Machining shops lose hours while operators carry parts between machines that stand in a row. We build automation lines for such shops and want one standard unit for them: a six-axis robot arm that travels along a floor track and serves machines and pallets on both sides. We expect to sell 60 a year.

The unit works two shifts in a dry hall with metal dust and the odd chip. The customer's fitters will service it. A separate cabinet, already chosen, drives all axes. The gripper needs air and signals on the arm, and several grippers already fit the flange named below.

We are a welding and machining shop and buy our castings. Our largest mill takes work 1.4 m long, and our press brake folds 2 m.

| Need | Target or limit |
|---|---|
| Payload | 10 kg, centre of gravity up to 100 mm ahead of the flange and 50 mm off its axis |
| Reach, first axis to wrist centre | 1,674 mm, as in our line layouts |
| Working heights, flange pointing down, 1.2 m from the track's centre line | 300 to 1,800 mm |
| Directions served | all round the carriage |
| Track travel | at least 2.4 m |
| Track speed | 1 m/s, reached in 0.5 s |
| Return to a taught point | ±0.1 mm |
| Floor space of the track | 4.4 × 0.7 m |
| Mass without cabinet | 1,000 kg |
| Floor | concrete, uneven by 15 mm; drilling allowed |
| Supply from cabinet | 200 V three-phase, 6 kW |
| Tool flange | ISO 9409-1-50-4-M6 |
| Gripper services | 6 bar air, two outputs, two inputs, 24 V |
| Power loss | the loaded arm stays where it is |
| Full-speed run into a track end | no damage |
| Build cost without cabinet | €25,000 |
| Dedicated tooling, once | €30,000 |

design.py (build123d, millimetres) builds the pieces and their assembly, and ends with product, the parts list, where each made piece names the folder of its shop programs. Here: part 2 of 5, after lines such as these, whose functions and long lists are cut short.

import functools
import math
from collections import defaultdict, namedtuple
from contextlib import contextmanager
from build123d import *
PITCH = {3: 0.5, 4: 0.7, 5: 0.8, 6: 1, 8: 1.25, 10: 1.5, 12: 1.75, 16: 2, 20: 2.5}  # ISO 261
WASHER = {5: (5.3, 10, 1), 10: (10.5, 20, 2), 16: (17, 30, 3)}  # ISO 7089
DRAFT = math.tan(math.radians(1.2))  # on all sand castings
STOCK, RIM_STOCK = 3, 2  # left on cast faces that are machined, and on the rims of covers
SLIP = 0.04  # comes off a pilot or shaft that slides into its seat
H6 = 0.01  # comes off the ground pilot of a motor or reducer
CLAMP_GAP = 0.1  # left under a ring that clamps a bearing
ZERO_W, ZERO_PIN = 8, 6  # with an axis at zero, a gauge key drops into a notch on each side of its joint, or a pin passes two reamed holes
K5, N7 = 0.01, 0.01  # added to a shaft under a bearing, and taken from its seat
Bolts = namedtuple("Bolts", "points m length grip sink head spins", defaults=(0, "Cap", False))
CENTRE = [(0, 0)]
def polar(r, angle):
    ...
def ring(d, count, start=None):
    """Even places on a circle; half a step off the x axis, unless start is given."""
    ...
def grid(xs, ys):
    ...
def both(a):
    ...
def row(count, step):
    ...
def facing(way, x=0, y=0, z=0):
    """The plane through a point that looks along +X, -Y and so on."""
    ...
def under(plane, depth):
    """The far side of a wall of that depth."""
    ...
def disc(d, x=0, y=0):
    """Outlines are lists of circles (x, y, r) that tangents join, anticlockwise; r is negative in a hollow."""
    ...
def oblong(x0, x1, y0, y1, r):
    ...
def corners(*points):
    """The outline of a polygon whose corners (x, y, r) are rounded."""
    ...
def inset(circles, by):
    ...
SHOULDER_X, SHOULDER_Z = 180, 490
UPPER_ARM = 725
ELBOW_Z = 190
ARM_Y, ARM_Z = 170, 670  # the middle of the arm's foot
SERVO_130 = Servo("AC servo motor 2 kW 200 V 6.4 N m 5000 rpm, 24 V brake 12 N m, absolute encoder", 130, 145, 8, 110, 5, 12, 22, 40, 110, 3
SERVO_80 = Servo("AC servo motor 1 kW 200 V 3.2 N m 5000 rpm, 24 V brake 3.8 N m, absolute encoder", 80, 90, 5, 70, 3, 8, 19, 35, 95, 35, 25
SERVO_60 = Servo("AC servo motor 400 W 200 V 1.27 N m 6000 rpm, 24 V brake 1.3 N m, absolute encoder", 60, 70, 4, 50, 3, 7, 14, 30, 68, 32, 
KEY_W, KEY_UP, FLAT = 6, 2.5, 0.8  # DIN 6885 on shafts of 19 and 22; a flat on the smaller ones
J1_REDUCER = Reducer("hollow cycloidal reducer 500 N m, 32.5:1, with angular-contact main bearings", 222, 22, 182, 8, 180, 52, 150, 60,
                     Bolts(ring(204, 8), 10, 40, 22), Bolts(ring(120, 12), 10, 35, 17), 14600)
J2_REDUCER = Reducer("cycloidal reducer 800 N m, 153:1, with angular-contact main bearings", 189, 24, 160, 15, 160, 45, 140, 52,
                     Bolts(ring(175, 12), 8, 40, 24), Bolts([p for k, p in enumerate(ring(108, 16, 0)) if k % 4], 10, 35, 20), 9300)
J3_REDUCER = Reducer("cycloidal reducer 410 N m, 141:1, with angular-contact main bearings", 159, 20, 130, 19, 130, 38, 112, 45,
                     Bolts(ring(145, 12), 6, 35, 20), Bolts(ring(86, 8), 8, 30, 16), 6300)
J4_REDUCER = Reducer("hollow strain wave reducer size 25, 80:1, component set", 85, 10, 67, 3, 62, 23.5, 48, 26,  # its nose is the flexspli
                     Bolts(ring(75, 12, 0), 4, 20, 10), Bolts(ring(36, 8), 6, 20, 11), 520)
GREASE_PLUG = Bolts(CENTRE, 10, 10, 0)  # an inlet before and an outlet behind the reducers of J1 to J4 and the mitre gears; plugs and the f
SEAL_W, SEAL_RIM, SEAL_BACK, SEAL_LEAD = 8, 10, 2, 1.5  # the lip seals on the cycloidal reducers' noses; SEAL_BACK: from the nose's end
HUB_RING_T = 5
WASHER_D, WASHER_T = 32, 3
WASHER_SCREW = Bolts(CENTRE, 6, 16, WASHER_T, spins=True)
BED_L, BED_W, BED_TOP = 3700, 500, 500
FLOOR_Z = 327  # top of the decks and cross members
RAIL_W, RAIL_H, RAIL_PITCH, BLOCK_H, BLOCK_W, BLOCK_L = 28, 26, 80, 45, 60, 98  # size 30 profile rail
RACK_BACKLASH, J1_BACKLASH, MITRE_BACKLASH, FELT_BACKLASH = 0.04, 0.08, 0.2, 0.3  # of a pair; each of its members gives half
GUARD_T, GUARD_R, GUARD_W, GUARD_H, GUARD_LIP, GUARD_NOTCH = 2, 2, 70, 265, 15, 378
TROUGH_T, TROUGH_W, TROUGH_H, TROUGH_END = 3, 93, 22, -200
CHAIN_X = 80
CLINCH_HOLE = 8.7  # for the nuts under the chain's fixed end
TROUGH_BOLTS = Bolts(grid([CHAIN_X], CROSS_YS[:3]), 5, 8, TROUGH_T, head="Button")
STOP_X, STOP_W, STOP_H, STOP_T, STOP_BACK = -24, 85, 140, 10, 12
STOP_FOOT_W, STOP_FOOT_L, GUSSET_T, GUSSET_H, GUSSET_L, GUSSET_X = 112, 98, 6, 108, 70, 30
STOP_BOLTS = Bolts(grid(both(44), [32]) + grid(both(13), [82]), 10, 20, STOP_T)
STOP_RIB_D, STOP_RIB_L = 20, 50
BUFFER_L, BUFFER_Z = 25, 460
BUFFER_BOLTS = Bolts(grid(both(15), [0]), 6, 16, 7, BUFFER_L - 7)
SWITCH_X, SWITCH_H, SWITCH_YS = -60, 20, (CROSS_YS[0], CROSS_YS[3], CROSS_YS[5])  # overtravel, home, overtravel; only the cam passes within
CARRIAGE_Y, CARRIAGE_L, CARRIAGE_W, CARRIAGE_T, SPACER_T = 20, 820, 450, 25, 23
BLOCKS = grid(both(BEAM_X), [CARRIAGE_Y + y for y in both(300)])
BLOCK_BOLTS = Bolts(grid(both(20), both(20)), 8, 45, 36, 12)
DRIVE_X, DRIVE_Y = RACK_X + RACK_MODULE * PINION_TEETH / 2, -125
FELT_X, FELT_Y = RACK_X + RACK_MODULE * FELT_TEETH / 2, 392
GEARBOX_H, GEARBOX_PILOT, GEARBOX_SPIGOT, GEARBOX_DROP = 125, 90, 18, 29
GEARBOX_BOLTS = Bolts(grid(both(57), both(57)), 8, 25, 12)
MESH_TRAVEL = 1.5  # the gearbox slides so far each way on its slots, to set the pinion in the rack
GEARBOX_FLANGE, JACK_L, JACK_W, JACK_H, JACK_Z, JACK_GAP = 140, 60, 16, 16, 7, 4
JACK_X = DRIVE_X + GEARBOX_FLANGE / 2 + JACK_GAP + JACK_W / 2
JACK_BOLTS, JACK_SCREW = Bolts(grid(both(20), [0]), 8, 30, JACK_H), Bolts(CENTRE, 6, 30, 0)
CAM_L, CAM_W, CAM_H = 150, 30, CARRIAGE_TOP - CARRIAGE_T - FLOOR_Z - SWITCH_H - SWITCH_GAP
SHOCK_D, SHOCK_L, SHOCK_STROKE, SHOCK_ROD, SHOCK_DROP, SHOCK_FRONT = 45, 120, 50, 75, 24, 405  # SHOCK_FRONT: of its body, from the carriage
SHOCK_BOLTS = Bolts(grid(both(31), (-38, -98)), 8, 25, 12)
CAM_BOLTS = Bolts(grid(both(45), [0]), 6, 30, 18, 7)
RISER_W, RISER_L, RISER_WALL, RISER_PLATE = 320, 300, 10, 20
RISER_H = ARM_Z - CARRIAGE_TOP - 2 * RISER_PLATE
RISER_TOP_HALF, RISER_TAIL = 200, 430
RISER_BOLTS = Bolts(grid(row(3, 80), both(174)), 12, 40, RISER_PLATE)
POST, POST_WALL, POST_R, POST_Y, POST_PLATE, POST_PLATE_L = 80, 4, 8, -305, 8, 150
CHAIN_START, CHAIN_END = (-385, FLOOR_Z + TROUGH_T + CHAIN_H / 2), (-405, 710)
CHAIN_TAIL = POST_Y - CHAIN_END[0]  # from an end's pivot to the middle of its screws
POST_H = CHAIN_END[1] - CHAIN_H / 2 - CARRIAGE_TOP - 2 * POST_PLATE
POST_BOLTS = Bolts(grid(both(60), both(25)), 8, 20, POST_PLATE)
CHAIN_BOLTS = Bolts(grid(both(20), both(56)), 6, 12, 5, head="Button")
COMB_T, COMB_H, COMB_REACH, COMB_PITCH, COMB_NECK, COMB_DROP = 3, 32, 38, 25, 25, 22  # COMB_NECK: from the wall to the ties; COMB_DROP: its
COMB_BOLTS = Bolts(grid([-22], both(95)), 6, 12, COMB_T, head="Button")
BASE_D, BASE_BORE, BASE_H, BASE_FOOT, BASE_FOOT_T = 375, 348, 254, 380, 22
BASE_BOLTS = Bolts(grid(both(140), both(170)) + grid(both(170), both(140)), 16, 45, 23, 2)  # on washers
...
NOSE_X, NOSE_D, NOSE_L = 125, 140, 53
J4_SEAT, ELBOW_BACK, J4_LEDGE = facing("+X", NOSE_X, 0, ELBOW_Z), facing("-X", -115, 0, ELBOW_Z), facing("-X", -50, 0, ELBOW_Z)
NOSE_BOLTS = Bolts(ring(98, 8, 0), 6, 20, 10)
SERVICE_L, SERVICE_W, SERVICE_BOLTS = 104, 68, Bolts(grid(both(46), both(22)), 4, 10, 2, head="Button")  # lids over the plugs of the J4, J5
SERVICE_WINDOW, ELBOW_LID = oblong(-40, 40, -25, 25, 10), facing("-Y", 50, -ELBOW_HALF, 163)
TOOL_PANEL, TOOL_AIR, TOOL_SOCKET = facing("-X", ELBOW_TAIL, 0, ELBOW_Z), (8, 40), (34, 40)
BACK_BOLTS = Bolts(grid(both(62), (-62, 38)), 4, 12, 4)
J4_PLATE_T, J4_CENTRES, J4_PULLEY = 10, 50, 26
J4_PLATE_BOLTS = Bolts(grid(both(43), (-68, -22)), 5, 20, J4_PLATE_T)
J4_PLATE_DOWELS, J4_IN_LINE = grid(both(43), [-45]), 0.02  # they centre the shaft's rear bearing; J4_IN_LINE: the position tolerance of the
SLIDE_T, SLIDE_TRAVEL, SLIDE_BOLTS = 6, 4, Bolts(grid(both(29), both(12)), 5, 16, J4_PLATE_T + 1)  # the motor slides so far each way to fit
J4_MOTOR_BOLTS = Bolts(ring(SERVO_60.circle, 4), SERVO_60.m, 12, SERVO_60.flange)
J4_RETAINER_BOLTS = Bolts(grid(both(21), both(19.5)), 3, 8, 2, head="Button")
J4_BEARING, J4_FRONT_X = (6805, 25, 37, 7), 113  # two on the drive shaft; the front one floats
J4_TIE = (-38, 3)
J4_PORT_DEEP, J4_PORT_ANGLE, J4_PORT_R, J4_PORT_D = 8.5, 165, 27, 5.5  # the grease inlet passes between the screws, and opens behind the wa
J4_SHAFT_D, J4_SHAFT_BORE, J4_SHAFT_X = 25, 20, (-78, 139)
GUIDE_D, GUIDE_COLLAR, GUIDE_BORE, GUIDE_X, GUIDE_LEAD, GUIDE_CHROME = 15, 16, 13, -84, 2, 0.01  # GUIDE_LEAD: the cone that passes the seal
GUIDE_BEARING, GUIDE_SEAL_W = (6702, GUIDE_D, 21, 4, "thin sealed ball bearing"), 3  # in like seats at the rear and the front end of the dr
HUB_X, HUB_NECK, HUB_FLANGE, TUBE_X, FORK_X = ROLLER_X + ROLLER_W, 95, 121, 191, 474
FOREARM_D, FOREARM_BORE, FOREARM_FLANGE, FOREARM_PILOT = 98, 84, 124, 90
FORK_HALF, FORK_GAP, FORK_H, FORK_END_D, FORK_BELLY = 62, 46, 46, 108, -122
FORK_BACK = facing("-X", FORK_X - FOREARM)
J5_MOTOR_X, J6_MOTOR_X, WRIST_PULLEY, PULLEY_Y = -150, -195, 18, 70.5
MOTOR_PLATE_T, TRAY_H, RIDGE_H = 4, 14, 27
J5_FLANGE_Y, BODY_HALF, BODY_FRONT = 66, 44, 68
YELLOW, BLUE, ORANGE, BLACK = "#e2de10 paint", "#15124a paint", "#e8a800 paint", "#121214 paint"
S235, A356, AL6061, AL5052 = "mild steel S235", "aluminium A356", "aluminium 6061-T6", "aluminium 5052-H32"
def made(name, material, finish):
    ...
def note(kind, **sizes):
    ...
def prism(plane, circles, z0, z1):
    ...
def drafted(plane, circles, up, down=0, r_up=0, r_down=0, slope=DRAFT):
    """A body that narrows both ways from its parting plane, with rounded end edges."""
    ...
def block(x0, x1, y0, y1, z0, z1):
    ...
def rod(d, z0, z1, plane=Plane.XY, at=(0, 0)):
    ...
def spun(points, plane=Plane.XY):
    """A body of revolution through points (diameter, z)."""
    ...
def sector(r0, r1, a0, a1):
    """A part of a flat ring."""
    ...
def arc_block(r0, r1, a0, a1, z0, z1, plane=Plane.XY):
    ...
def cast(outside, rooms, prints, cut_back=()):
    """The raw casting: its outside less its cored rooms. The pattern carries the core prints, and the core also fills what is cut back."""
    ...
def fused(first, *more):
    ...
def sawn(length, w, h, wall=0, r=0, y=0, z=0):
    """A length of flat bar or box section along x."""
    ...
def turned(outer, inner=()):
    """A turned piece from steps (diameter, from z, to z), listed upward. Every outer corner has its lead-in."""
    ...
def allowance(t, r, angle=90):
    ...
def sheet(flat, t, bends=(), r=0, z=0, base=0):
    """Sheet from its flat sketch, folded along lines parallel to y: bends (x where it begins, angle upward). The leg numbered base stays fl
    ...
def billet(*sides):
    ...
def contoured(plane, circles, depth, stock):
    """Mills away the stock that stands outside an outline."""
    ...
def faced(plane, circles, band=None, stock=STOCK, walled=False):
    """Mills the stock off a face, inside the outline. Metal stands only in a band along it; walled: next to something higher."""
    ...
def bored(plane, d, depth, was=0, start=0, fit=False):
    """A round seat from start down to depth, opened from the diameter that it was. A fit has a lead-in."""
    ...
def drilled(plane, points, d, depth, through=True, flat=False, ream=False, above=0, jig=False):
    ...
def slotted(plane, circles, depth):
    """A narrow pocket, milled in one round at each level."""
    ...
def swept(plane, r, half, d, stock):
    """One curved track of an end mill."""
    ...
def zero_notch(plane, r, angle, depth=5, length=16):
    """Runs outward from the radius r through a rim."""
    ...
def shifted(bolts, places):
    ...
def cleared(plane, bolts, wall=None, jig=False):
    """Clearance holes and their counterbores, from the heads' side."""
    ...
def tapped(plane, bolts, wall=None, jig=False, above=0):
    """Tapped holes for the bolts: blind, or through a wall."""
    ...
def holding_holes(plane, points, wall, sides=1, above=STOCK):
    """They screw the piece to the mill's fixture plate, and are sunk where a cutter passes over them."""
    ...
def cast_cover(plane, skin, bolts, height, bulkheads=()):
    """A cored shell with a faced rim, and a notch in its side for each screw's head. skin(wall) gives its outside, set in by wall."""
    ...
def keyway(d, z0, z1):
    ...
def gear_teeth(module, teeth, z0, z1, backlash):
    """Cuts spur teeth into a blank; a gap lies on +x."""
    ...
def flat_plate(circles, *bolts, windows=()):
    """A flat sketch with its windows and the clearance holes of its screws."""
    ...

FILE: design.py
@made("Guard cap", S235, BLUE)
def make_guard_cap():
    with BuildPart() as cap:
        sheet(flat_plate(oblong(*both(GUARD_W / 2 - GUARD_T), 0, BED_TOP - GUARD_T - GUARD_NOTCH, GUARD_R + 0.5)), GUARD_T)
    return cap.part


@made("Chain trough", S235, BLUE)
def make_chain_trough():
    floor = TROUGH_W / 2 - 2 * TROUGH_T
    wall = floor + allowance(TROUGH_T, TROUGH_T)
    flat = flat_plate(oblong(*both(wall + TROUGH_H - 2 * TROUGH_T), -BED_L / 2, TROUGH_END, 5), windows=[disc(6.5, 0, y) for _, y in TROUGH_BOLTS.points])
    with BuildPart() as trough:
        sheet(flat, TROUGH_T, [(-wall, 90), (floor, 90)], TROUGH_T, base=1)
        drilled(facing("+Z", 0, CHAIN_START[0] + CHAIN_TAIL, TROUGH_T), CHAIN_BOLTS.points, CLINCH_HOLE, TROUGH_T, jig=True)
    return trough.part


@made("Stop foot", S235, ORANGE)
def make_stop_foot():
    with BuildPart() as foot:
        sheet(flat_plate(oblong(*both(STOP_FOOT_W / 2), 0, STOP_FOOT_L, 8), STOP_BOLTS), STOP_T)
    return foot.part


@made("Stop upright", S235, ORANGE)
def make_stop_upright():
    with BuildSketch() as flat:
        Rectangle(STOP_W, STOP_H, align=(Align.CENTER, Align.MIN))
        fillet(flat.vertices().group_by(Axis.Y)[-1], 8)
    with BuildPart() as upright:
        sheet(flat.sketch, STOP_T)
        tapped(facing("+Z", 0, BUFFER_Z - FLOOR_Z - STOP_T, STOP_T), BUFFER_BOLTS, STOP_T, jig=True)
    return upright.part


@made("Stop gusset", S235, ORANGE)
def make_stop_gusset():
    with BuildSketch() as flat:
        Polygon((0, 0), (GUSSET_L, 0), (GUSSET_L, 25), (6, GUSSET_H), (0, GUSSET_H), align=None)
    with BuildPart() as gusset:
        sheet(flat.sketch, GUSSET_T, z=-GUSSET_T / 2)
    return gusset.part


@made("Stop rib", S235, ORANGE)
def make_stop_rib():
    """A round bar in the corner between the foot and a gusset."""
    with BuildPart() as rib:
        add(rod(STOP_RIB_D, 0, STOP_RIB_L))
    return rib.part


# ================================================================ carriage
@made("Carriage plate", S235, BLACK)
def make_carriage_plate():
    """Its top is z = 0, and x and y are those of the bed."""
    top, edge = facing("+Z"), oblong(*both(CARRIAGE_W / 2), CARRIAGE_Y - CARRIAGE_L / 2, CARRIAGE_Y + CARRIAGE_L / 2, 15)
    with BuildPart() as plate:
        sheet(flat_plate(edge, windows=[disc(GEARBOX_PILOT + 2 * MESH_TRAVEL + 3, DRIVE_X, DRIVE_Y), oblong(-110, 110, ARM_Y - 80, ARM_Y + 120, 30)]), CARRIAGE_T + 5, z=-CARRIAGE_T - 2.5)
        holding_holes(top, grid(both(200), [CARRIAGE_Y + y for y in row(3, 220)]), CARRIAGE_T, sides=2)
        faced(under(top, CARRIAGE_T), oblong(*both(CARRIAGE_W / 2 + 20), -CARRIAGE_Y - CARRIAGE_L / 2 - 20, CARRIAGE_L / 2 - CARRIAGE_Y + 20, 50), stock=2.5)
        faced(top, oblong(*both(CARRIAGE_W / 2 + 20), CARRIAGE_Y - CARRIAGE_L / 2 - 20, CARRIAGE_Y + CARRIAGE_L / 2 + 20, 50), stock=2.5)
        tapped(under(top, CARRIAGE_T), SHOCK_BOLTS._replace(points=[(STOP_X + x, s * (SHOCK_FRONT + y) - CARRIAGE_Y) for x, y in SHOCK_BOLTS.points for s in both(1)]))
        cleared(top, shifted(BLOCK_BOLTS, BLOCKS), CARRIAGE_T, jig=True)
        cleared(top, CAM_BOLTS._replace(points=[(SWITCH_X, CARRIAGE_Y + x) for x, _ in CAM_BOLTS.points]), jig=True)
        tapped(top, shifted(GEARBOX_BOLTS, [(DRIVE_X, DRIVE_Y)]))
        tapped(top, JACK_BOLTS._replace(points=[(JACK_X, DRIVE_Y + x) for x, _ in JACK_BOLTS.points]))
        tapped(top, shifted(POST_BOLTS, [(CHAIN_X, POST_Y)]))
        tapped(top, shifted(RISER_BOLTS, [(0, ARM_Y)]), CARRIAGE_T, jig=True)
        tapped(top, Bolts([(FELT_X, FELT_Y)], 10, 0, 0), CARRIAGE_T, jig=True)  # oil passes from the lubricator to the felt pinion's axle
    return plate.part


@made("Block spacer", S235, "blackened steel")
def make_block_spacer():
    top = facing("+Z", z=SPACER_T)
    with BuildPart() as spacer:
        sawn(70, BLOCK_W, SPACER_T + 2, z=(SPACER_T + 2) / 2)
        faced(top, oblong(*both(90), *both(50.5), 50), stock=2)
        cleared(top, BLOCK_BOLTS._replace(sink=0), SPACER_T)
    return spacer.part


@made("Switch cam", S235, "blackened steel")
def make_switch_cam():
    with BuildPart() as cam:
        sawn(CAM_H, CAM_L, CAM_W)
        tapped(facing("+X", CAM_H / 2), CAM_BOLTS, jig=True)
    return cam.part


def keyed_pinion(module, teeth, width, backlash):
    with BuildPart() as pinion:
        turned([(module * (teeth + 2), 0, width)], [(SERVO_130.shaft, 0, width)])
        keyway(SERVO_130.shaft, 0, width)
        gear_teeth(module, teeth, 0, width, backlash)
    return pinion.part


@made("Jack block", S235, "blackened steel")
def make_jack_block():
    """Its screw feeds the gearbox toward the rack, and then takes the force that parts the teeth."""
    with BuildPart() as jack:
        sawn(JACK_L, JACK_W, JACK_H, z=JACK_H / 2)
        cleared(facing("+Z", z=JACK_H), JACK_BOLTS, jig=True)
        tapped(facing("-Y", 0, -JACK_W / 2, JACK_Z), JACK_SCREW, JACK_W, jig=True)
    return jack.part


@made("Shaft end washer", S235, "zinc steel")
def make_shaft_end_washer():
    with BuildPart() as plate:
        sheet(flat_plate(disc(WASHER_D), WASHER_SCREW), WASHER_T)
    return plate.part


@made("Riser foot", S235, BLACK)
def make_riser_foot():
    with BuildPart() as foot:
        sheet(flat_plate(oblong(*both(RISER_W / 2 + 10), *both(RISER_L / 2 + 42), 10), windows=[oblong(*both(RISER_W / 2 - 45), *both(RISER_L / 2 - 45), 30)]), RISER_PLATE + 5, z=-5)
        holding_holes(facing("-Z"), grid(both(132), both(122)), RISER_PLATE, above=5)
        faced(facing("-Z"), oblong(*both(RISER_W / 2 + 30), *both(RISER_L / 2 + 62), 50), stock=5)
        cleared(facing("-Z"), RISER_BOLTS, jig=True)
    return foot.part


@made("Riser wall", S235, BLACK)
def make_riser_wall():
    """Two stand at the sides, and two between these."""
    with BuildSketch() as flat:
        Rectangle(RISER_L, RISER_H)
        SlotOverall(170, 100, mode=Mode.SUBTRACT)  # hand and cable hole
    with BuildPart() as wall:
        sheet(flat.sketch, RISER_WALL)
        tapped(facing("+Z", z=RISER_WALL), COMB_BOLTS._replace(points=[(x, z - COMB_DROP) for z, x in COMB_BOLTS.points]), RISER_WALL, jig=True)
    return wall.part


@made("Cable comb", S235, BLACK)
def make_cable_comb():
    """Carries the arm's lines clear of the edge of a window in the riser, each tied to its own tooth. x runs up the wall, to 0 at its top."""
    bend, half = -2 * COMB_T, COMB_BOLTS.points[1][1] + 10
    wall = 2 * bend + allowance(COMB_T, COMB_T)
    with BuildSketch() as flat:
        add(flat_plate(oblong(-COMB_H, wall + COMB_NECK - 7, *both(half), 4), COMB_BOLTS))
        for y in row(5, COMB_PITCH):
            add(flat_plate(oblong(wall + 10, wall + COMB_REACH - 3, y - 5, y + 5, 2)))
            add(flat_plate(oblong(wall + COMB_NECK + 7, wall + COMB_REACH, y - 8, y + 8, 2)))
    with BuildPart() as comb:
        sheet(flat.sketch, COMB_T, [(bend, 90)], COMB_T)
    return comb.part


@made("Riser top", S235, BLACK)
def make_riser_top():
    top, front, plugs = facing("+Z"), -RISER_TOP_HALF, HOOD_OUT + PANEL_T - BOX_X
    with BuildPart() as plate:
        sheet(flat_plate(oblong(*both(RISER_TOP_HALF), front, RISER_TAIL, 10), windows=[oblong(-85, 85, plugs - 50, plugs + 30, 25)]), RISER_PLATE + 5, z=-RISER_PLATE)
        holding_holes(top, grid(both(110), (-110, 110, 235)), RISER_PLATE, above=5)
        faced(top, oblong(*both(RISER_TOP_HALF + 20), front - 20, RISER_TAIL + 20, 50), stock=5)
        drilled(top, RISER_BOLTS.points, 20, RISER_PLATE, jig=True)  # a driver reaches the riser's screws
        tapped(top, BASE_BOLTS, RISER_PLATE, jig=True)
        drilled(top, [(y, -x) for x, y in BASE_DOWELS], DOWEL_D, DOWEL_L / 2 + 2, through=False, ream=True)
    return plate.part


@made("Chain post", S235, BLACK)
def make_chain_post():
    with BuildPart() as post:
        sawn(POST_H, POST, POST, POST_WALL, POST_R)
    return post.part


@made("Post foot", S235, BLACK)
def make_post_foot():
    with BuildPart() as foot:
        sheet(flat_plate(oblong(*both(POST_PLATE_L / 2), *both(POST / 2 + 6), 6), POST_BOLTS, windows=[disc(12)]), POST_PLATE)
    return foot.part


@made("Post head", S235, BLACK)
def make_post_head():
    with BuildPart() as head:
        sheet(flat_plate(oblong(*both(POST / 2 + 6), *both(POST_PLATE_L / 2 - 8), 6)), POST_PLATE)
        tapped(facing("+Z", z=POST_PLATE), CHAIN_BOLTS, POST_PLATE, jig=True)
    return head.part


# ================================================================ the arm's outer bodies
SIDE = facing("-Y")  # side view: x forward, y up; it looks toward the upper arm


def hatch_screw_planes():
    """About the hatch's own axis."""
    return [Plane((*polar(HATCH_R, a), z), x_dir=(*polar(1, a + 90), 0), z_dir=(*polar(1, a), 0)) for a in both(HATCH_SPAN / 2 - 3) for z in (60, 213)]


@functools.cache
def base_skin():
    """Its connector box runs on as a core print."""
    floor, width = facing("+Z", z=-STOCK), polar(HATCH_R, HATCH_SPAN / 2)[1] + 5
    seat = HATCH * rod(2 * HATCH_R, 8, HATCH_Z[1]) & Rot(0, 0, HATCH_MID) * drafted(floor, oblong(100, 250, *both(width), 10), BASE_H + STOCK)
    return fused(drafted(floor, disc(BASE_D), BASE_H + 2 * STOCK),
                 drafted(floor, oblong(*both(BASE_FOOT / 2), *both(BASE_FOOT / 2), 10), BASE_FOOT_T + STOCK, r_up=2),
                 drafted(floor, oblong(BOX_X - 40, -100, *both(BOX_HALF), 10), BOX_H + STOCK, r_up=4), seat,
                 *[drafted(facing("+Z", z=BOX_H - 10), oblong(BOX_X - 20, -130, y - 7, y + 7, 5), BOX_RIB_H - BOX_H + 10, r_up=3) for y in both(BOX_HALF - 12)])


@functools.cache
def turret_skin():
    """Its back runs on as a core print."""
    far = -JOINT_Y + STOCK
    crown = DISC_D / 2 * DRAFT + 1.5
    table = prism(Plane.XY, [(0, 0, DISC_D / 2), (*polar(DISC_D / 2, -23), 14)], 0, SHOULDER_Z) & drafted(SIDE, oblong(-300, 300, WAIST_Z - crown, WAIST_Z + DISC_T + crown, 8), 210, 210)
    relief = corners((RELIEF_X - 8, -190, 8), (250, -190, 8), (250, ARM_INNER + CAST_GAP, 8), (RELIEF_X, ARM_INNER + CAST_GAP, 12))
    return fused(table.cut(prism(Plane.XY, relief, 0, SHOULDER_Z)),
                 drafted(SIDE, corners((0, 262, 16), (174, 262, 16), (174, 372, 60), (250, 410, 16), (130, 590, 16), (0, 530, 16)), 82, 42, 12, 12),
                 drafted(SIDE, corners((TURRET_BACK - 30, 260, 8), (58, 260, 8), (58, 562, 14), (TURRET_BACK - 30, 522, 8)), 80, 80, 5, 5),
                 drafted(SIDE, corners((TURRET_BACK - 31, 264, 8), (78, 264, 8), (78, 330, 15), (48, 388, 15), (TURRET_BACK - 31, 388, 8)), 0, 98, 0, 5),
                 drafted(SIDE, oblong(TURRET_BACK - 31, 0, 264, 388, 8), 98, 0, 5),
                 drafted(SIDE, disc(BARREL_D, SHOULDER_X, SHOULDER_Z), far, J2_RIM.origin.Y + STOCK),
                 drafted(facing("+Y", SHOULDER_X, 0, SHOULDER_Z), [(0, 0, 112), (-32, 108, 62)], J2_RIM.origin.Y + STOCK, 70),
                 drafted(SIDE, disc(PIN_BOSS + 2, J2_BUFFER.origin.X, J2_BUFFER.origin.Z), far),
                 drafted(SIDE, disc(64, TURRET_GLAND.origin.X, TURRET_GLAND.origin.Z), far))


def hood_skin(wall=0):
    rim = HOOD_FACE.offset(-RIM_STOCK)
    profile = corners((HOOD_BACK, 200, 28), (40, 200, 28), (40, 550, 28), (-135, 494, 30), (HOOD_BACK, 452, 30))
    body = prism(SIDE, inset(profile, wall), -100, 100)
    for s in both(1):
        body = body.split(Plane((TURRET_BACK, s * (HOOD_HALF - wall), 0), z_dir=(-DRAFT, s, 0)), Keep.BOTTOM)
    sides = body.faces().sort_by(Axis.Y)
    body = body.fillet(22 - wall, sides[0].edges() + sides[-1].edges())
    if wall < COVER_WALL:
        body = body.fuse(drafted(rim, inset(oblong(-97, 97, 250, 388, 12), wall), HOOD_LUG + RIM_STOCK - wall, r_up=9 - wall))
        body = body.fuse(drafted(rim, oblong(*both(HOOD_HALF + HOOD_BEAD_H), 300, 531, 22), HOOD_BEAD_W + RIM_STOCK, r_up=4))  # the bead along its seam
    return body & drafted(rim, oblong(-150, 150, HOOD_FOOT, 600, 10), 200)


def j2_cover_skin(wall=0):
    dome = drafted(J2_RIM.offset(-RIM_STOCK), inset(J2_COVER, wall), CAP_Y - J2_RIM.origin.Y + RIM_STOCK - wall, r_up=26 - wall, slope=0.08)
    return dome.cut(J2_RIM * Pos(J2_SCOOP) * Rot(90, 0, 90) * Solid.make_sphere(J2_SCOOP_R + wall))


@functools.cache
def upper_arm_skin():
    parting = facing("-Y", y=ARM_PARTING)
    beam = drafted(parting, ARM_PROFILE, 70, ARM_INNER - ARM_PARTING, r_down=10).split(ARM_SIDE, Keep.BOTTOM)
    beam = beam.fillet(16, beam.faces().sort_by(Axis.Y)[0].edges())
    return fused(beam, *[drafted(parting, disc(d - 4, x), 0, HUB_Y + STOCK - ARM_PARTING) for d, x in ((BARREL_D, 0), (ELBOW_HUB_D, UPPER_ARM))])


def elbow_box(wall=0):
    profile = corners((ELBOW_TAIL, ELBOW_FLOOR, 24), (NOSE_X - 3, ELBOW_FLOOR + 22, 22), (NOSE_X - 3, ELBOW_TOP, 22), (ELBOW_TAIL, ELBOW_TOP, 22))
    return drafted(SIDE, inset(profile, wall), ELBOW_HALF - wall, ELBOW_HALF - wall, 16 - wall, 16 - wall)


def elbow_neck(wall=0):
    profile = corners((-68, -20, 24), (84, -20, 24), (NOSE_X - 2, 160, 24), (-100, 160, 24))
    return drafted(SIDE, inset(profile, wall), 66 - wall, 66 - wall, 20 - wall, 20 - wall)


@functools.cache
def elbow_skin():
    far = -JOINT_Y + STOCK
    return fused(elbow_box(), elbow_neck(),
                 spun([(0, -J3_RIM.origin.Y - STOCK), (ELBOW_D - 8, -J3_RIM.origin.Y - STOCK), (ELBOW_D, 0), (ELBOW_D - 4, far), (0, far)], SIDE),
                 spun([(0, -30), (NOSE_D, -30), (NOSE_D, 35), (0, 39)], J4_SEAT),
                 drafted(SIDE, disc(PIN_BOSS + 2, J3_BUFFER.origin.X, J3_BUFFER.origin.Z), far),
                 drafted(SIDE, [(ELBOW_GLAND.origin.X + x, ELBOW_GLAND.origin.Z, 22) for x in both(10)], -ELBOW_GLAND.origin.Y + STOCK))


def j3_cover_skin(wall=0):
    return drafted(J3_RIM.offset(-RIM_STOCK), disc(ELBOW_D - 8 - 2 * wall), CAP_Y - J3_RIM.origin.Y + RIM_STOCK - wall, r_up=12 - wall, slope=0.14)


def back_cover_skin(wall=0):
    rim = oblong(*both(ELBOW_HALF), ELBOW_FLOOR + 3 - ELBOW_Z, ELBOW_TOP - 1 - ELBOW_Z, 17)
    return drafted(ELBOW_BACK.offset(-RIM_STOCK), inset(rim, wall), ELBOW_BACK.origin.X - ELBOW_TAIL + RIM_STOCK - wall, r_up=15 - wall, slope=0.04)


def fork_body(wall=0):
    half = FORK_HALF + STOCK
    plan = corners((-264, -44, 12), (J6_MOTOR_X - 42, -half, 12), (5, -half, 12), (5, half, 12), (J5_MOTOR_X - 44, half, 40), (-264, 44, 12))
    return drafted(Plane.XY, inset(plan, wall), FORK_H - wall, FORK_H - wall, 9 - wall, 9 - wall)


@functools.cache
def fork_skin():
    """With the prints for the cores of its back and of both cheeks."""
    whole = fused(fork_body(), spun([(0, -93), (FORK_END_D, -90), (FORK_END_D, 90), (0, 93)], SIDE), spun([(0, -18), (FOREARM_FLANGE, -16), (FOREARM_FLANGE, 30), (0, 33)], FORK_BACK))
    slot = drafted(Plane.XY, oblong(FORK_BELLY - 14, 90, *both(FORK_GAP), 5), 70, 70, slope=-DRAFT)
    belly = prism(SIDE, corners((-200, -FORK_H - 1, 5), (FORK_BELLY - 1.5, -FORK_H - 1, 24), (FORK_BELLY, 0, 24), (FORK_BELLY - 1.5, FORK_H + 1, 24), (-200, FORK_H + 1, 5)), *both(60))
    return whole.cut(slot.cut(belly))


def wrist_cover_skin(motor_x, wall=0):
    """A low tray over the cheek, with a waisted ridge over the belt."""
    tray = [(motor_x - 22, -27, 16), (-60, -103.5, -60), (0, 0, FORK_END_D / 2), (-60, 103.5, -60), (motor_x - 22, 27, 16)]
    ridge = [(motor_x - 12, -11, 18), (-37, -59, -30), (0, 0, 39), (-37, 59, -30), (motor_x - 12, 11, 18)]
    rim = Plane.XY.offset(-RIM_STOCK)
    return drafted(rim, inset(tray, wall), TRAY_H + RIM_STOCK - wall, r_up=6 - wall).fuse(drafted(rim, inset(ridge, wall), RIDGE_H + RIM_STOCK - wall, r_up=8 - wall, slope=0.25))


@functools.cache
def wrist_body_skin():
    front = BODY_FRONT + 15
    return drafted(SIDE, [(0, 0, BODY_HALF + 1), (front - 12, 11 - BODY_HALF, 12), (front - 12, BODY_HALF - 11, 12)], BODY_HALF + 2, BODY_HALF + 2, 5, 5)


# ================================================================ base and J1
def reducer_seat(plane, reducer, cored):
    bored(plane, reducer.pilot, reducer.back + 1, cored, fit=True)
    tapped(plane, reducer.case_bolts)


def servo_bolts(servo):
    return Bolts(ring(servo.circle, 4), servo.m, {8: 25, 5: 20, 4: 16, 3: 10}[servo.m], servo.flange)


def radial(plane, r, angles):
    """Planes that look outward from a circle."""
    return [Plane(plane.location * Rot(0, 0, a) * facing("+X", r).location) for a in angles]


GREASE_PORTS = {"J1": radial(facing("+Z", z=J1_WHEEL_Z - 1), 126, both(90)), "J2": radial(J2_MOTOR.offset(-10.5), BARREL_D / 2 - 2, [-90]),
                "J3": radial(J3_MOTOR.offset(-16), ELBOW_D / 2 - 2, [152]), "J1 outlet": [facing("-Z", *polar(84, HATCH_MID), DECK_UNDER.origin.Z - STOCK)],
                "hub outlets": [facing("-Y", x, JOINT_Y - reducer.out - reducer.out_bolts.grip) for x, reducer in ((0, J2_REDUCER), (UPPER_ARM, J3_REDUCER))],
                "J4": radial(J4_SEAT.offset(-J4_PORT_DEEP), NOSE_D / 2, [J4_PORT_ANGLE]), "J4 outlet": radial(facing("+Z", z=20), NOSE_D / 2, [90]),
                "mitre gears": radial(SIDE, BODY_HALF, (90, 180))}
J1_ZERO, = radial(facing("+Z", z=WAIST_Z - 12), WAIST_D / 2, [120])
J5_ZERO = (46.5, 0)  # under the right belt cover


def grease_ports(joint, depth, d=GREASE_PLUG.m - PITCH[GREASE_PLUG.m], above=2):
    for plane in GREASE_PORTS[joint]:
        drilled(plane, CENTRE, d, depth, above=above, jig=True)
        tapped(plane, GREASE_PLUG, jig=True, above=above)


def core_print(plane, d, length=35):
    return drafted(plane, disc(d), length, slope=0.06)


def pin_boss(plane):
    """Stands inside a casting, behind a stop pin."""
    return rod(PIN_BOSS, -JOINT_PIN.sunk - 1, 0, plane)


def pin_core(plane):
    return rod(JOINT_PIN.shank - 2 * STOCK, -JOINT_PIN.sunk - 5, 10, plane)


def pin_and_gland_seats(pin, gland, wall):
    faced(pin, disc(PIN_BOSS + 8))
    bored(pin, JOINT_PIN.shank, JOINT_PIN.sunk + 2, JOINT_PIN.shank - 2 * STOCK, fit=True)
    faced(gland, disc(72))
    bored(gland, GLAND_HOLE, wall + 1)

def with_stop_groove(core):
    """The base's core with the groove of J1's stop: a kerb inside, the thickened wall outside, a block at each end, a rib along the floor, and a pad for the slider's slot."""
    rear, (inner, outer), foot, end = GROOVE_FLOOR.offset(-GROOVE_FLOOR.origin.Z), (STOP_R + w for w in both(GROOVE_W / 2)), DECK_TOP - 5, GROOVE_END + GROOVE_WALL
    walls = arc_block(inner - 7, BASE_BORE / 2 + 3, *both(end), foot, GROOVE_TOP, rear).cut(arc_block(100, STOP_R, *both(GROOVE_END), 0, BASE_H, rear))
    core = core.cut(walls).cut(arc_block(105, STOP_R, *both(end), foot, KERB_TOP, rear)).fuse(arc_block(inner, outer, *both(GROOVE_END), DECK_TOP, BASE_H, rear))
    core = core.cut(arc_block(inner - 1, outer + 1, *both(SLIDER_SWING + SLIDER_HALF - 2), foot, GROOVE_FLOOR.origin.Z + TONGUE_H, rear))
    return core.cut(arc_block(*(GROOVE_RIB_R + w for w in both(GROOVE_RIB_W / 2)), *both(GROOVE_RIB_END), foot, GROOVE_FLOOR.origin.Z + STOCK, rear))


@made("Base", "cast iron", YELLOW)
def make_base():
    floor, boss, top, hatch = facing("+Z", z=-STOCK), facing("+Z", z=J1_OUTPUT_Z + 3), facing("+Z", z=BASE_H), Rot(0, 0, HATCH_MID)
    collar = facing("+Z", z=J1_SEAT_Z - J1_REDUCER.nose_l + SEAL_BACK + SEAL_W)
    collar_z, well = collar.origin.Z + STOCK, collar.origin.Z - boss.origin.Z
    ceiling, boss_z = DECK_UNDER.origin.Z - STOCK, boss.origin.Z + STOCK
    rooms = spun([(0, -50), (BASE_BORE, -50), (BASE_BORE, ceiling - 10), (BASE_BORE - 20, ceiling), (42, ceiling), (42, boss_z), (176, boss_z), (180, collar_z), (220, collar_z),
                  (230, DECK_TOP), (BASE_BORE - 20, DECK_TOP), (BASE_BORE, DECK_TOP + 10), (BASE_BORE, BASE_H + 50), (0, BASE_H + 50)])
    rooms = with_stop_groove(rooms)
    box = prism(PANEL, oblong(-100, 100, 24, 203, 10), -125, 20).cut(rod(BASE_BORE + 20, ceiling - 6, BASE_H)).cut(block(BOX_WALL_X, 0, -70, 70, ceiling - 6, BASE_H))
    windows = [hatch * prism(facing("+X"), oblong(-50, 50, z, z + 60, 20), 150, 200) for z in (40, 172)]  # cables below, J1's grease plugs above
    prints = [core_print(facing("-Z", z=-STOCK), BASE_BORE), core_print(top.offset(STOCK), BASE_BORE), hatch * drafted(floor, oblong(150, 225, -58, 58, 10), 240)]
    with BuildPart() as base:
        cast(base_skin(), [rooms, box, *windows], prints, [block(BOX_X - 50, BOX_X, -150, 150, -10, BASE_H)])
        holding_holes(facing("+Z", z=DECK_TOP), [polar(140, a) for b in (20, 70) for a in both(b)], DECK_TOP - ceiling, sides=0)  # they also drain the deck
        holding_holes(GROOVE_FLOOR, [polar(STOP_R, a) for b in (40, 58) for a in both(b)], GROOVE_FLOOR.origin.Z - ceiling)
        faced(facing("-Z"), oblong(BOX_X - 30, BASE_FOOT / 2 + 20, *both(BASE_FOOT / 2 + 20), 50))
        faced(DECK_UNDER, disc(144), 55)
        cleared(DECK_UNDER, J1_REDUCER.out_bolts, 23)
        tapped(DECK_UNDER, TUBE_BOLTS)
        bored(DECK_UNDER, TUBE_D + 4.8, 4, 42, fit=True)  # O-ring round the cable tube
        cleared(facing("-Z"), BASE_BOLTS._replace(sink=0), BASE_FOOT_T)
        drilled(facing("-Z"), [(x, -y) for x, y in BASE_DOWELS], DOWEL_D + 0.03, BASE_FOOT_T, ream=True)
        faced(top, disc(BASE_D + 30), 40)
        faced(collar, disc(236), 40)
        bored(collar, J1_REDUCER.nose + 2 * SEAL_RIM, SEAL_W, 176, fit=True)  # oil seal
        bored(collar, J1_REDUCER.nose + 6, well, 42, start=SEAL_W)
        bored(boss, J1_REDUCER.core, 3, 42, fit=True)
        bored(boss, TUBE_D, 21, 42, start=3, fit=True)
        drilled(facing("+Z", z=BASE_FOOT_T), BASE_BOLTS.points, WASHER[16][1] + 2, BASE_BOLTS.sink, through=False, flat=True)
        tapped(PANEL, PANEL_BOLTS, jig=True)
        tapped(BASE_EARTH, EARTH_SCREW, jig=True, above=1)
        swept(GROOVE_FLOOR, GROOVE_RIB_R, GROOVE_RIB_END, TONGUE_W, TONGUE_H)
        tapped(GROOVE_FLOOR, shifted(CUSHION_THREAD, [polar(STOP_R, a) for a in both(GROOVE_END - CUSHION_HALF + CUSHION_PIN_ANGLE)]), GROOVE_FLOOR.origin.Z - ceiling, jig=True)
        drilled(J1_ZERO.offset(12), CENTRE, ZERO_PIN, 10, ream=True, jig=True)
        grease_ports("J1 outlet", boss_z - ceiling)
        for plane in hatch_screw_planes():
            tapped(Plane(HATCH * plane.location), HATCH_SCREW, 16, jig=True)
    return base.part


@made("Base hatch", AL5052, YELLOW)
def make_base_hatch():
    with BuildSketch() as flat:
        Rectangle(allowance(HATCH_T, HATCH_R, HATCH_SPAN), HATCH_Z[1] - HATCH_Z[0], align=Align.MIN)
    note("sheet", flat=flat.face(), t=HATCH_T, bends=[(0, -HATCH_SPAN)], r=HATCH_R, z=0, base=0)
    with BuildPart() as hatch:
        with BuildSketch(Plane.XZ.rotated((0, 0, -HATCH_SPAN / 2))):
            with Locations((HATCH_R, HATCH_Z[0])):
                Rectangle(HATCH_T, HATCH_Z[1] - HATCH_Z[0], align=Align.MIN)
        revolve(axis=Axis.Z, revolution_arc=HATCH_SPAN)
        for plane in hatch_screw_planes():
            drilled(plane.offset(HATCH_T), CENTRE, 6, HATCH_T, jig=True)
    return hatch.part


@made("Connector panel", S235, YELLOW)
def make_connector_panel():
    face = facing("+Z", z=PANEL_T)
    with BuildPart() as panel:
        sheet(flat_plate(oblong(-118, 118, 14, 213, 6), PANEL_BOLTS, windows=[disc(BULKHEAD_D + 0.5, *PANEL_AIR), *[[(x + u, y + v, r) for u, v, r in SOCKET_WINDOW] for x, y in SOCKETS]]), PANEL_T)
        tapped(face, shifted(EARTH_SCREW, [PANEL_EARTH]), PANEL_T, jig=True)
        tapped(face, shifted(SOCKET_BOLTS, SOCKETS), PANEL_T, jig=True)
        tapped(face, shifted(CLIP_BOLTS, CELLS), PANEL_T, jig=True)
        drilled(face, shifted(BOARD_BOLTS, [BOARD_AT]).points, 4.2, PANEL_T, jig=True)
    return panel.part


@made("Encoder battery board", "FR4", "green")
def make_encoder_battery_board():
    with BuildPart() as board:
        with BuildSketch():
            Rectangle(BOARD_L, BOARD_W)
            with Locations(*BOARD_BOLTS.points):
                Circle(1.6, mode=Mode.SUBTRACT)
        extrude(amount=BOARD_T)
    return board.part


@made("J1 cable tube", "steel C45", "blackened steel")
def make_j1_cable_tube():
    """z = 0 is the underside of the base's deck."""
    face, length = facing("-Z", z=-TUBE_FLANGE_T), WAIST_Z - 1 - DECK_UNDER.origin.Z
    with BuildPart() as tube:
        turned([(TUBE_FLANGE, -TUBE_FLANGE_T, 0), (TUBE_D - SLIP, 0, length)], [(TUBE_BORE, -TUBE_FLANGE_T, length)])
        cleared(face, TUBE_BOLTS, jig=True)
        tapped(face, shifted(TIE_BOLTS, [(J1_TIE_X, 0)]), TUBE_FLANGE_T, jig=True)
    return tube.part


def tie_angle(height, t=TIE_T):
    bend = TIE_REACH - 2 * t
    end = bend + allowance(t, t) + height - 2 * t
    with BuildSketch() as flat:
        add(flat_plate(oblong(TIE_REACH - TIE_FOOT, end, *both(TIE_W / 2), 3), TIE_BOLTS))
        with Locations(*grid([end - TIE_NOTCH], both(TIE_W / 2))):
            RectangleRounded(7, 10, 1.5, mode=Mode.SUBTRACT)  # keeps the tie in place
    with BuildPart() as bracket:
        sheet(flat.sketch, t, [(bend, 90)], t)
    return bracket.part


@made("Tie bracket", S235, "zinc steel")
def make_tie_bracket():
    return tie_angle(TIE_H)


@made("J1 tie bracket", S235, "zinc steel")
def make_j1_tie_bracket():
    return tie_angle(J1_TIE_H)


@made("J1 cable mast", S235, "zinc steel")
def make_j1_cable_mast():
    return tie_angle(MAST_H, MAST_T)


@made("Waist plate", "cast iron", "dark grey paint")
def make_waist_plate():
    top, seat, parting = facing("+Z", z=WAIST_Z), facing("-Z", z=J1_SEAT_Z), facing("-Z", z=WAIST_Z + STOCK)
    skin = fused(drafted(parting, disc(WAIST_D), WAIST_T + STOCK, r_up=2), drafted(parting, disc(256), WAIST_Z - J1_SEAT_Z + 2 * STOCK, r_up=5),
                 drafted(parting, corners((110, -19.5, 4), (168.5, -27.5, 4), (168.5, 27.5, 4), (110, 19.5, 4)), WAIST_Z - J1_SEAT_Z + 2 * STOCK))  # the lug of J1's stop
    ceiling = J1_WHEEL_Z + J1_WHEEL_W + 1.5
    gear_room = spun([(0, 150), (158, 150), (158, ceiling - 3), (152, ceiling), (46, ceiling), (46, 300), (0, 300)])
    with BuildPart() as plate:
        cast(skin, [gear_room], [core_print(seat.offset(STOCK), 158), core_print(top.offset(STOCK), 46)])
        holding_holes(top, [polar(158, a) for b in (30, 117) for a in both(b)], WAIST_T)
        faced(seat, disc(WAIST_D + 10), 100)
        for side in both(1):
            flank = [Rot(0, 0, side * LUG_HALF) * Pos(r, side * 8) for r in (126, WAIST_D / 2 + 5)]
            slotted(seat, [(at.position.X, at.position.Y, 8) for at in flank[::-1]], WAIST_Z - WAIST_T - J1_SEAT_Z - 1)
        reducer_seat(seat, J1_REDUCER, 158)
        faced(top, disc(WAIST_D + 30))
        bored(top, TUBE_D + 4, WAIST_Z - ceiling + 0.5, 46)
        bored(top, 65, 8, TUBE_D + 4, fit=True)  # oil seal
        bored(J1_MOTOR, 52, WAIST_Z - J1_SEAT_Z - J1_REDUCER.back - 1)  # room for the pinion
        bored(J1_MOTOR, SERVO_130.pilot, SERVO_130.pilot_h + 1, 52, fit=True)
        tapped(J1_MOTOR, servo_bolts(SERVO_130))
        tapped(top, TURRET_BOLTS, WAIST_T)
        tapped(top, shifted(TIE_BOLTS, [(J1_TIE_X, 0)]))
        drilled(top, TURRET_DOWELS, DOWEL_D, DOWEL_L / 2 + 2, through=False, ream=True)
        drilled(J1_ZERO, CENTRE, ZERO_PIN, 12, through=False, ream=True, jig=True)
        grease_ports("J1", 48)
    return plate.part


SLIDER_SIDES = [STOP_R + w for w in both(GROOVE_W / 2 - GROOVE_PLAY)]


def curved_bar(inner, outer, half):
    """The outline of a part of a ring, with round corners."""
    corner = lambda r, side: (*polar(r, side * (half - math.degrees(math.asin(3 / r)))), 3)
    return [corner(outer - 2.9, -1), (0, 0, outer), corner(outer - 2.9, 1), corner(inner + 3.1, 1), (0, 0, -inner), corner(inner + 3.1, -1)]


@made("J1 stop slider", "structural steel S355", "blackened steel")
def make_j1_stop_slider():
    """Its swing lets J1 turn a little more than half round each way. The flanks of its finger and of the lug are radial, and meet over 38 x 36."""
    finger = corners(*[(*polar(STOP_R + r, side * FINGER_HALF), 2) for r, side in ((-26, -1), (26, -1), (26, 1), (-26, 1))])
    with BuildPart() as slider:
        sheet(sector(*SLIDER_SIDES, *both(SLIDER_HALF)), SLIDER_H)
        contoured(facing("+Z", z=SLIDER_H), finger, GROOVE_FLOOR.origin.Z + SLIDER_H - J1_SEAT_Z + SLIDER_LIFT, 44)
        contoured(facing("-Z"), curved_bar(*(GROOVE_RIB_R + w for w in both((TONGUE_W - TONGUE_PLAY) / 2)), SLIDER_HALF - 1), TONGUE_H + 2, 18)
    return slider.part


@made("J1 buffer", "TPU", "#e6dfc4 plastic")
def make_j1_buffer():
    """Polyurethane of 90 Shore A. It takes the stretched arm's 514 J from full speed in 37 mm, with 32 kN at the end."""
    (inner, outer), top = SLIDER_SIDES, facing("+Z", z=CUSHION_H)
    with BuildPart() as buffer:
        billet(inner - 12, outer + 2, -68, 68, 0, CUSHION_H)
        drilled(top, [polar(STOP_R, CUSHION_PIN_ANGLE)], CUSHION_PIN + 0.5, CUSHION_H, jig=True)
        contoured(top, curved_bar(inner, outer, CUSHION_HALF), CUSHION_H, 20)
    return buffer.part


@made("J1 centre gear", "alloy steel 42CrMo4", "steel")
def make_j1_centre_gear():
    with BuildPart() as gear:
        turned([(J1_MODULE * (J1_WHEEL + 2), 0, J1_WHEEL_W)], [(J1_WHEEL_BORE, 0, J1_WHEEL_W)])
        cleared(facing("+Z", z=J1_WHEEL_W), WHEEL_BOLTS)
        gear_teeth(J1_MODULE, J1_WHEEL, 0, J1_WHEEL_W, J1_BACKLASH)
    return gear.part


@made("J1 pinion", "alloy steel 42CrMo4", "steel")
def make_j1_pinion():
    return keyed_pinion(J1_MODULE, J1_PINION, J1_PINION_W, J1_BACKLASH)


# ================================================================ turret and J2
@made("Turret", "ductile iron", YELLOW)
def make_turret():
    foot, top = facing("-Z", z=WAIST_Z), WAIST_Z + DISC_T
    motor_room = inset(J2_COVER, 18)
    rooms = [prism(SIDE, oblong(-161, 46, 225, 516, 10), -69, 69),  # J1 motor and harness
             prism(SIDE, oblong(-10, 161, 224, 372, 12), -30, 70).cut(pin_boss(J2_BUFFER)), prism(SIDE, oblong(-10, 130, 340, 512, 12), -29, 44),
             prism(J2_MOTOR, motor_room, STOCK, 120), rod(102, -50, 10, J2_SEAT), rod(152, STOCK - J2_REDUCER.back - 1, 10, J2_SEAT), pin_core(J2_BUFFER)]
    prints = [drafted(SIDE, oblong(-166, -10, 230, 521, 8), 73, 73), drafted(SIDE, oblong(-167, 166, 212, 254, 6), 74, 74),
              drafted(J2_RIM.offset(STOCK), motor_room, 35, slope=0.06), core_print(J2_SEAT.offset(STOCK), 152), core_print(J2_BUFFER.offset(STOCK), JOINT_PIN.shank - 2 * STOCK, 20)]
    with BuildPart() as turret:
        cast(turret_skin(), rooms, prints, [block(-70, TURRET_BACK, -110, 110, HOOD_FOOT - 1, 600)])
        faced(foot, disc(DISC_D + 50), 180, 6)
        cleared(foot, TURRET_BOLTS, DISC_T + 6, jig=True)
        drilled(foot, TURRET_DOWELS, DOWEL_D + 0.03, DISC_T + 6, ream=True, jig=True)
        faced(J2_SEAT, disc(BARREL_D + 10), 48)
        reducer_seat(J2_SEAT, J2_REDUCER, 100)
        bored(J2_SEAT, SERVO_130.pilot, J2_MOTOR.origin.Y - JOINT_Y + STOCK + 1, 102, start=J2_REDUCER.back + 1, fit=True)  # in line with the reducer's seat
        pin_and_gland_seats(J2_BUFFER, TURRET_GLAND, 16)
        zero_notch(J2_SEAT, BARREL_D / 2 - 9, 90)
        tapped(TURRET_GLAND, GLAND_BOLTS)
        drilled(facing("+Z", z=top + 4), TURRET_BOLTS.points, 20, 4, through=False, flat=True)
        faced(J2_RIM, inset(J2_COVER, -3.5), 26, walled=True)
        faced(J2_MOTOR, disc(172), 36, walled=True)
        tapped(J2_MOTOR, servo_bolts(SERVO_130))
        tapped(J2_RIM, J2_COVER_BOLTS)
        tapped(HOOD_FACE, HOOD_BOLTS, jig=True, above=1)
        grease_ports("J2", (BARREL_D - SERVO_130.pilot) / 2)
    return turret.part


@made("J1 motor hood", A356, YELLOW)
def make_j1_motor_hood():
    return cast_cover(HOOD_FACE, hood_skin, HOOD_BOLTS, HOOD_LUG)


@made("J2 motor cover", A356, YELLOW)
def make_j2_motor_cover():
    return cast_cover(J2_RIM, j2_cover_skin, J2_COVER_BOLTS, CAP_Y - J2_RIM.origin.Y)


# ================================================================ upper arm
def hub_steps(reducer):
    """Diameter and depth of the room for a reducer's flange, of its oil seal's seat, of the room for its nose and of the pilot of its output."""
    gap = JOINT_Y - HUB_Y
    seal = reducer.nose_l - SEAL_BACK - gap
    return [(reducer.flange + 7, seal - SEAL_W), (reducer.nose + 2 * SEAL_RIM, seal), (reducer.nose + 6, reducer.nose_l + 1 - gap), (reducer.core, reducer.out - gap)]


@made("Upper arm", A356, YELLOW)
def make_upper_arm():
    hubs = [(facing("+Y", 0, HUB_Y), BARREL_D, J2_REDUCER, J2_CAP, J2_CAP_D, J2_CAP_BOLTS), (facing("+Y", UPPER_ARM, HUB_Y), ELBOW_HUB_D, J3_REDUCER, J3_CAP, J3_CAP_D, J3_CAP_BOLTS)]
    skin = upper_arm_skin()
    for face, _, reducer, cap, cap_d, _ in hubs:
        _, (seal_d, _), (_, nose_depth), _ = hub_steps(reducer)
        well = JOINT_Y - reducer.out - reducer.out_bolts.grip - cap.origin.Y
        skin = skin.cut(drafted(face.offset(STOCK + 1), disc(seal_d - 6), 0, nose_depth - 1, 0, 5, 0.04)).cut(drafted(cap.offset(10), disc(cap_d - 40), 0, well + 10 - STOCK, 0, 4, 0.04))
    room = prism(SIDE, inset(ARM_PROFILE, 8), 7 - ARM_INNER, 200).split(ARM_SIDE.offset(-10), Keep.BOTTOM) & prism(SIDE, oblong(112, UPPER_ARM - 96, -150, 150, 5), 0, 250)
    windows = [core_print(ARM_SIDE.shift_origin(ARM_SIDE.from_local_coords((x, 0))).offset(-12), ARM_WINDOW_D, 45) for x in ARM_WINDOWS]
    with BuildPart() as arm:
        cast(skin, [room, *windows], windows)
        for face, d, reducer, cap, cap_d, cap_bolts in hubs:
            (room_d, room_depth), (seal_d, seal_depth), (nose_d, nose_depth), (pilot_d, pilot_depth) = hub_steps(reducer)
            holding_holes(face.offset(-pilot_depth), ring(2 * math.hypot(*reducer.out_bolts.points[0]), 4, 0), reducer.out_bolts.grip, sides=2, above=22)
            faced(face, disc(d + 10), 42)
            bored(face, room_d, room_depth, seal_d - 12)
            bored(face, seal_d, seal_depth, start=room_depth, fit=True)
            bored(face, nose_d, nose_depth, start=seal_depth)
            bored(face, pilot_d, pilot_depth, start=nose_depth, fit=True)
            zero_notch(face, d / 2 - 9, 180 * (reducer is J3_REDUCER))
            cleared(face.offset(-pilot_depth), reducer.out_bolts, reducer.out_bolts.grip + STOCK)
            faced(cap, disc(cap_d + 1), 24, 9, walled=True)
            bored(cap, cap_d - 34, JOINT_Y - reducer.out - reducer.out_bolts.grip - cap.origin.Y)
            tapped(cap, cap_bolts)
        tapped(ARM_SIDE, LID_BOLTS, 10, jig=True)
        tapped(ARM_SIDE, shifted(CLAMP_BOLTS, grid(CLAMP_XS, [0])), 10, jig=True)
        grease_ports("hub outlets", J2_REDUCER.out_bolts.grip)
    return arm.part


def hub_ring(reducer):
    """Spreads the preload of a reducer's screws over the aluminium hub."""
    circle = 2 * math.hypot(*reducer.out_bolts.points[0])
    with BuildPart() as plate:
        sheet(flat_plate(disc(circle + 2 * reducer.out_bolts.m + 1), reducer.out_bolts, windows=[disc(circle - 24)]), HUB_RING_T)
    return plate.part


@made("Shoulder hub ring", "steel C45", "blackened steel")
def make_shoulder_hub_ring():
    return hub_ring(J2_REDUCER)


@made("Elbow hub ring", "steel C45", "blackened steel")
def make_elbow_hub_ring():
    return hub_ring(J3_REDUCER)


@made("Upper arm lid", AL5052, YELLOW)
def make_upper_arm_lid():
    with BuildPart() as lid:
        sheet(flat_plate(oblong(160, 590, -57, 57, 12), LID_BOLTS, shifted(CLAMP_BOLTS, grid(CLAMP_XS, [0]))), LID_T)
    return lid.part


@made("Shoulder hub cap", AL5052, YELLOW)
def make_shoulder_hub_cap():
    with BuildPart() as cap:
        sheet(flat_plate(disc(J2_CAP_D), J2_CAP_BOLTS), LID_T)
    return cap.part


@made("Elbow hub cap", AL5052, YELLOW)
def make_elbow_hub_cap():
    with BuildPart() as cap:
        sheet(flat_plate(disc(J3_CAP_D), J3_CAP_BOLTS), LID_T)
    return cap.part


# ================================================================ elbow, J3 and J4
def service_core(plane):
    return drafted(plane.offset(-12), SERVICE_WINDOW, 35)


@made("Service lid", AL5052, YELLOW)
def make_service_lid():
    with BuildPart() as lid:
        sheet(flat_plate(oblong(*both(SERVICE_L / 2), *both(SERVICE_W / 2), 12), SERVICE_BOLTS), SERVICE_BOLTS.grip)
    return lid.part


@made("Elbow housing", A356, YELLOW)
def make_elbow_housing():
    ledge_x, back_x = J4_LEDGE.origin.X, ELBOW_BACK.origin.X
    room = (elbow_box(ELBOW_WALL) & block(back_x + 16, 200, -99, 99, 0, 300)).fuse(elbow_neck(ELBOW_WALL))
    room = room.cut(rod(NOSE_D - 2, -17, 10, J4_SEAT), rod(106, -50, STOCK, J3_MOTOR), pin_boss(J3_BUFFER)).cut(*[block(ledge_x - STOCK, ledge_x + 16, s * 35, s * 99, 96, 182) for s in both(1)])
    rooms = [room, prism(ELBOW_BACK, oblong(-54, 54, -84, 56, 12), -20, 10), rod(164, STOCK, 130, J3_MOTOR), rod(62, -60, 10, J3_SEAT),
             rod(122, STOCK - J3_REDUCER.back - 1, 10, J3_SEAT), rod(27, -20, 10, J4_SEAT), pin_core(J3_BUFFER), service_core(ELBOW_LID)]
    prints = [core_print(J3_RIM.offset(STOCK), 164), core_print(J3_SEAT.offset(STOCK), 122), core_print(J3_BUFFER.offset(STOCK), JOINT_PIN.shank - 2 * STOCK, 20), service_core(ELBOW_LID)]
    with BuildPart() as housing:
        cast(elbow_skin(), rooms, prints, [block(-200, back_x - STOCK, -99, 99, 0, 300), rod(NOSE_D + 10, STOCK, 60, J4_SEAT)])
        holding_holes(J3_SEAT, ring(149, 4, 0), J3_MOTOR.origin.Y - JOINT_Y + 1)
        holding_holes(J4_SEAT, [polar(52, a) for b in (68, 112) for a in both(b)], 17)
        faced(J3_RIM, disc(ELBOW_D + 10), 30)
        faced(J3_MOTOR, disc(108), 26, walled=True)
        tapped(J3_RIM, J3_COVER_BOLTS)
        tapped(J3_MOTOR, servo_bolts(SERVO_80))
        faced(J3_SEAT, disc(ELBOW_D + 6), 44)
        reducer_seat(J3_SEAT, J3_REDUCER, 60)
        bored(J3_SEAT, SERVO_80.pilot, J3_MOTOR.origin.Y - JOINT_Y + 1, 62, start=J3_REDUCER.back + 1, fit=True)
        pin_and_gland_seats(J3_BUFFER, ELBOW_GLAND, ELBOW_WALL + 2)
        zero_notch(J3_SEAT, ELBOW_HUB_D / 2 - 9, -90, length=20)
        tapped(ELBOW_GLAND, GLAND_BOLTS, ELBOW_WALL + 2)
        tapped(ELBOW_LID, SERVICE_BOLTS, ELBOW_WALL, jig=True)
        faced(ELBOW_BACK, oblong(-90, 90, -115, 90, 25), 42)
        faced(J4_LEDGE, oblong(-53, 53, -83, 5, 11), 20, walled=True)
        tapped(ELBOW_BACK, BACK_BOLTS)
        tapped(J4_LEDGE, J4_PLATE_BOLTS, 16)
        drilled(J4_LEDGE, J4_PLATE_DOWELS, DOWEL_D, DOWEL_L / 2 + 1, through=False, ream=True)
        faced(J4_SEAT, disc(NOSE_D + 10), 48)
        reducer_seat(J4_SEAT, J4_REDUCER, 27)
        bored(J4_SEAT, 33, 18, 27, start=J4_REDUCER.back + 1)
        bored(J4_SEAT, J4_BEARING[2], NOSE_X - J4_FRONT_X + 1, 33, start=J4_REDUCER.back + 1, fit=True)
        tapped(J4_SEAT, NOSE_BOLTS)
        drilled(J4_SEAT.offset(-J4_REDUCER.back - 1), [polar(J4_PORT_R, J4_PORT_ANGLE)], J4_PORT_D - 1, J4_PORT_DEEP - J4_REDUCER.back - 1, through=False)
        grease_ports("J3", (ELBOW_D - SERVO_80.pilot) / 2)
        grease_ports("J4", (NOSE_D + J4_PORT_D) / 2 - J4_PORT_R, J4_PORT_D, 6)
    return housing.part


@made("J3 motor cover", A356, YELLOW)
def make_j3_motor_cover():
    return cast_cover(J3_RIM, j3_cover_skin, J3_COVER_BOLTS, CAP_Y - J3_RIM.origin.Y)


@made("Elbow back cover", A356, YELLOW)
def make_elbow_back_cover():
    return cast_cover(ELBOW_BACK, back_cover_skin, BACK_BOLTS, ELBOW_BACK.origin.X - ELBOW_TAIL, [TOOL_AIR, TOOL_SOCKET])


@made("J4 motor plate", AL6061, "aluminium")
def make_j4_motor_plate():
    """About the J4 axis; the motor's slide lies on z = 0."""
    back, motor = facing("+Z", z=J4_PLATE_T), facing("+Z", 0, -J4_CENTRES, J4_PLATE_T)
    with BuildPart() as plate:
        sheet(flat_plate(oblong(-52, 52, -82, 26, 11), windows=[disc(33), disc(SERVO_60.pilot - 3, 0, -J4_CENTRES)]), J4_PLATE_T)
        bored(back, J4_BEARING[2] - N7, J4_BEARING[3] - CLAMP_GAP, 33, fit=True)
        for x, y in SLIDE_BOLTS.points:
            slotted(motor, [(x, y + s, 3.1) for s in both(SLIDE_TRAVEL)], J4_PLATE_T + 0.5)
        cleared(back, J4_PLATE_BOLTS)
        drilled(back, J4_PLATE_DOWELS, DOWEL_D + 0.02, J4_PLATE_T, ream=True)
        tapped(back, J4_RETAINER_BOLTS, J4_PLATE_T)
        tapped(back, TIE_BOLTS._replace(points=[(J4_TIE[0] + y, J4_TIE[1]) for _, y in TIE_BOLTS.points]), J4_PLATE_T)
    return plate.part


@made("J4 motor slide", S235, "zinc steel")
def make_j4_motor_slide():
    with BuildPart() as slide:
        sheet(flat_plate(oblong(-33.5, 33.5, *both(SERVO_60.square / 2), 4), windows=[disc(SERVO_60.pilot + 0.4)]), SLIDE_T)
        for bolts in (J4_MOTOR_BOLTS, SLIDE_BOLTS):
            tapped(facing("+Z", z=SLIDE_T), bolts, SLIDE_T, jig=True)
    return slide.part


@made("J4 bearing retainer", S235, "zinc steel")
def make_j4_bearing_retainer():
    with BuildPart() as retainer:
        sheet(flat_plate(oblong(-25.5, 25.5, -24, 24, 4), J4_RETAINER_BOLTS, windows=[disc(33)]), J4_RETAINER_BOLTS.grip)
    return retainer.part


def shaft_flat(d, z0, z1):
    faced(facing("+X", d / 2 - FLAT), oblong(-14, 14, z0, z1, 4), stock=FLAT, walled=True)


@made("J4 drive shaft", "steel C45", "blackened steel")
def make_j4_drive_shaft():
    (rear, front), bearing, generator = J4_SHAFT_X, J4_LEDGE.origin.X - J4_PLATE_T - CLAMP_GAP + J4_BEARING[3], NOSE_X + 2.5
    seat_d, seat_l = GUIDE_BEARING[2] - N7, GUIDE_BEARING[3]
    with BuildPart() as shaft:
        turned([(J4_SHAFT_D + K5, rear, bearing), (J4_SHAFT_D + 3, bearing, J4_FRONT_X), (J4_SHAFT_D + K5, J4_FRONT_X, front)],
               [(seat_d, rear, rear + seat_l), (J4_SHAFT_BORE, rear + seat_l, front - seat_l), (seat_d, front - seat_l, front)])
        shaft_flat(J4_SHAFT_D, rear - 2, rear + 14)
        shaft_flat(J4_SHAFT_D, generator + 1, front + 2)
    return shaft.part


@made("J4 cable guide", "steel C45", "chrome")
def make_j4_cable_guide():
    """Turns with the forearm, and keeps the cables off the fast drive shaft. Its collar stops on the hub; the shaft's seal and bearing run on its ground length."""
    ground, collar = GUIDE_D - H6 - 2 * GUIDE_CHROME, NOSE_X + J4_REDUCER.out + J4_REDUCER.out_bolts.grip
    track = [(ground - 0.6, GUIDE_X), (ground, GUIDE_X + GUIDE_LEAD), (ground, collar)]
    with BuildPart() as guide:
        add(spun([(GUIDE_BORE, GUIDE_X), *track, (GUIDE_COLLAR, collar), (GUIDE_COLLAR, TUBE_X), (GUIDE_BORE, TUBE_X)]))
        note("grind", track=track)
    return guide.part
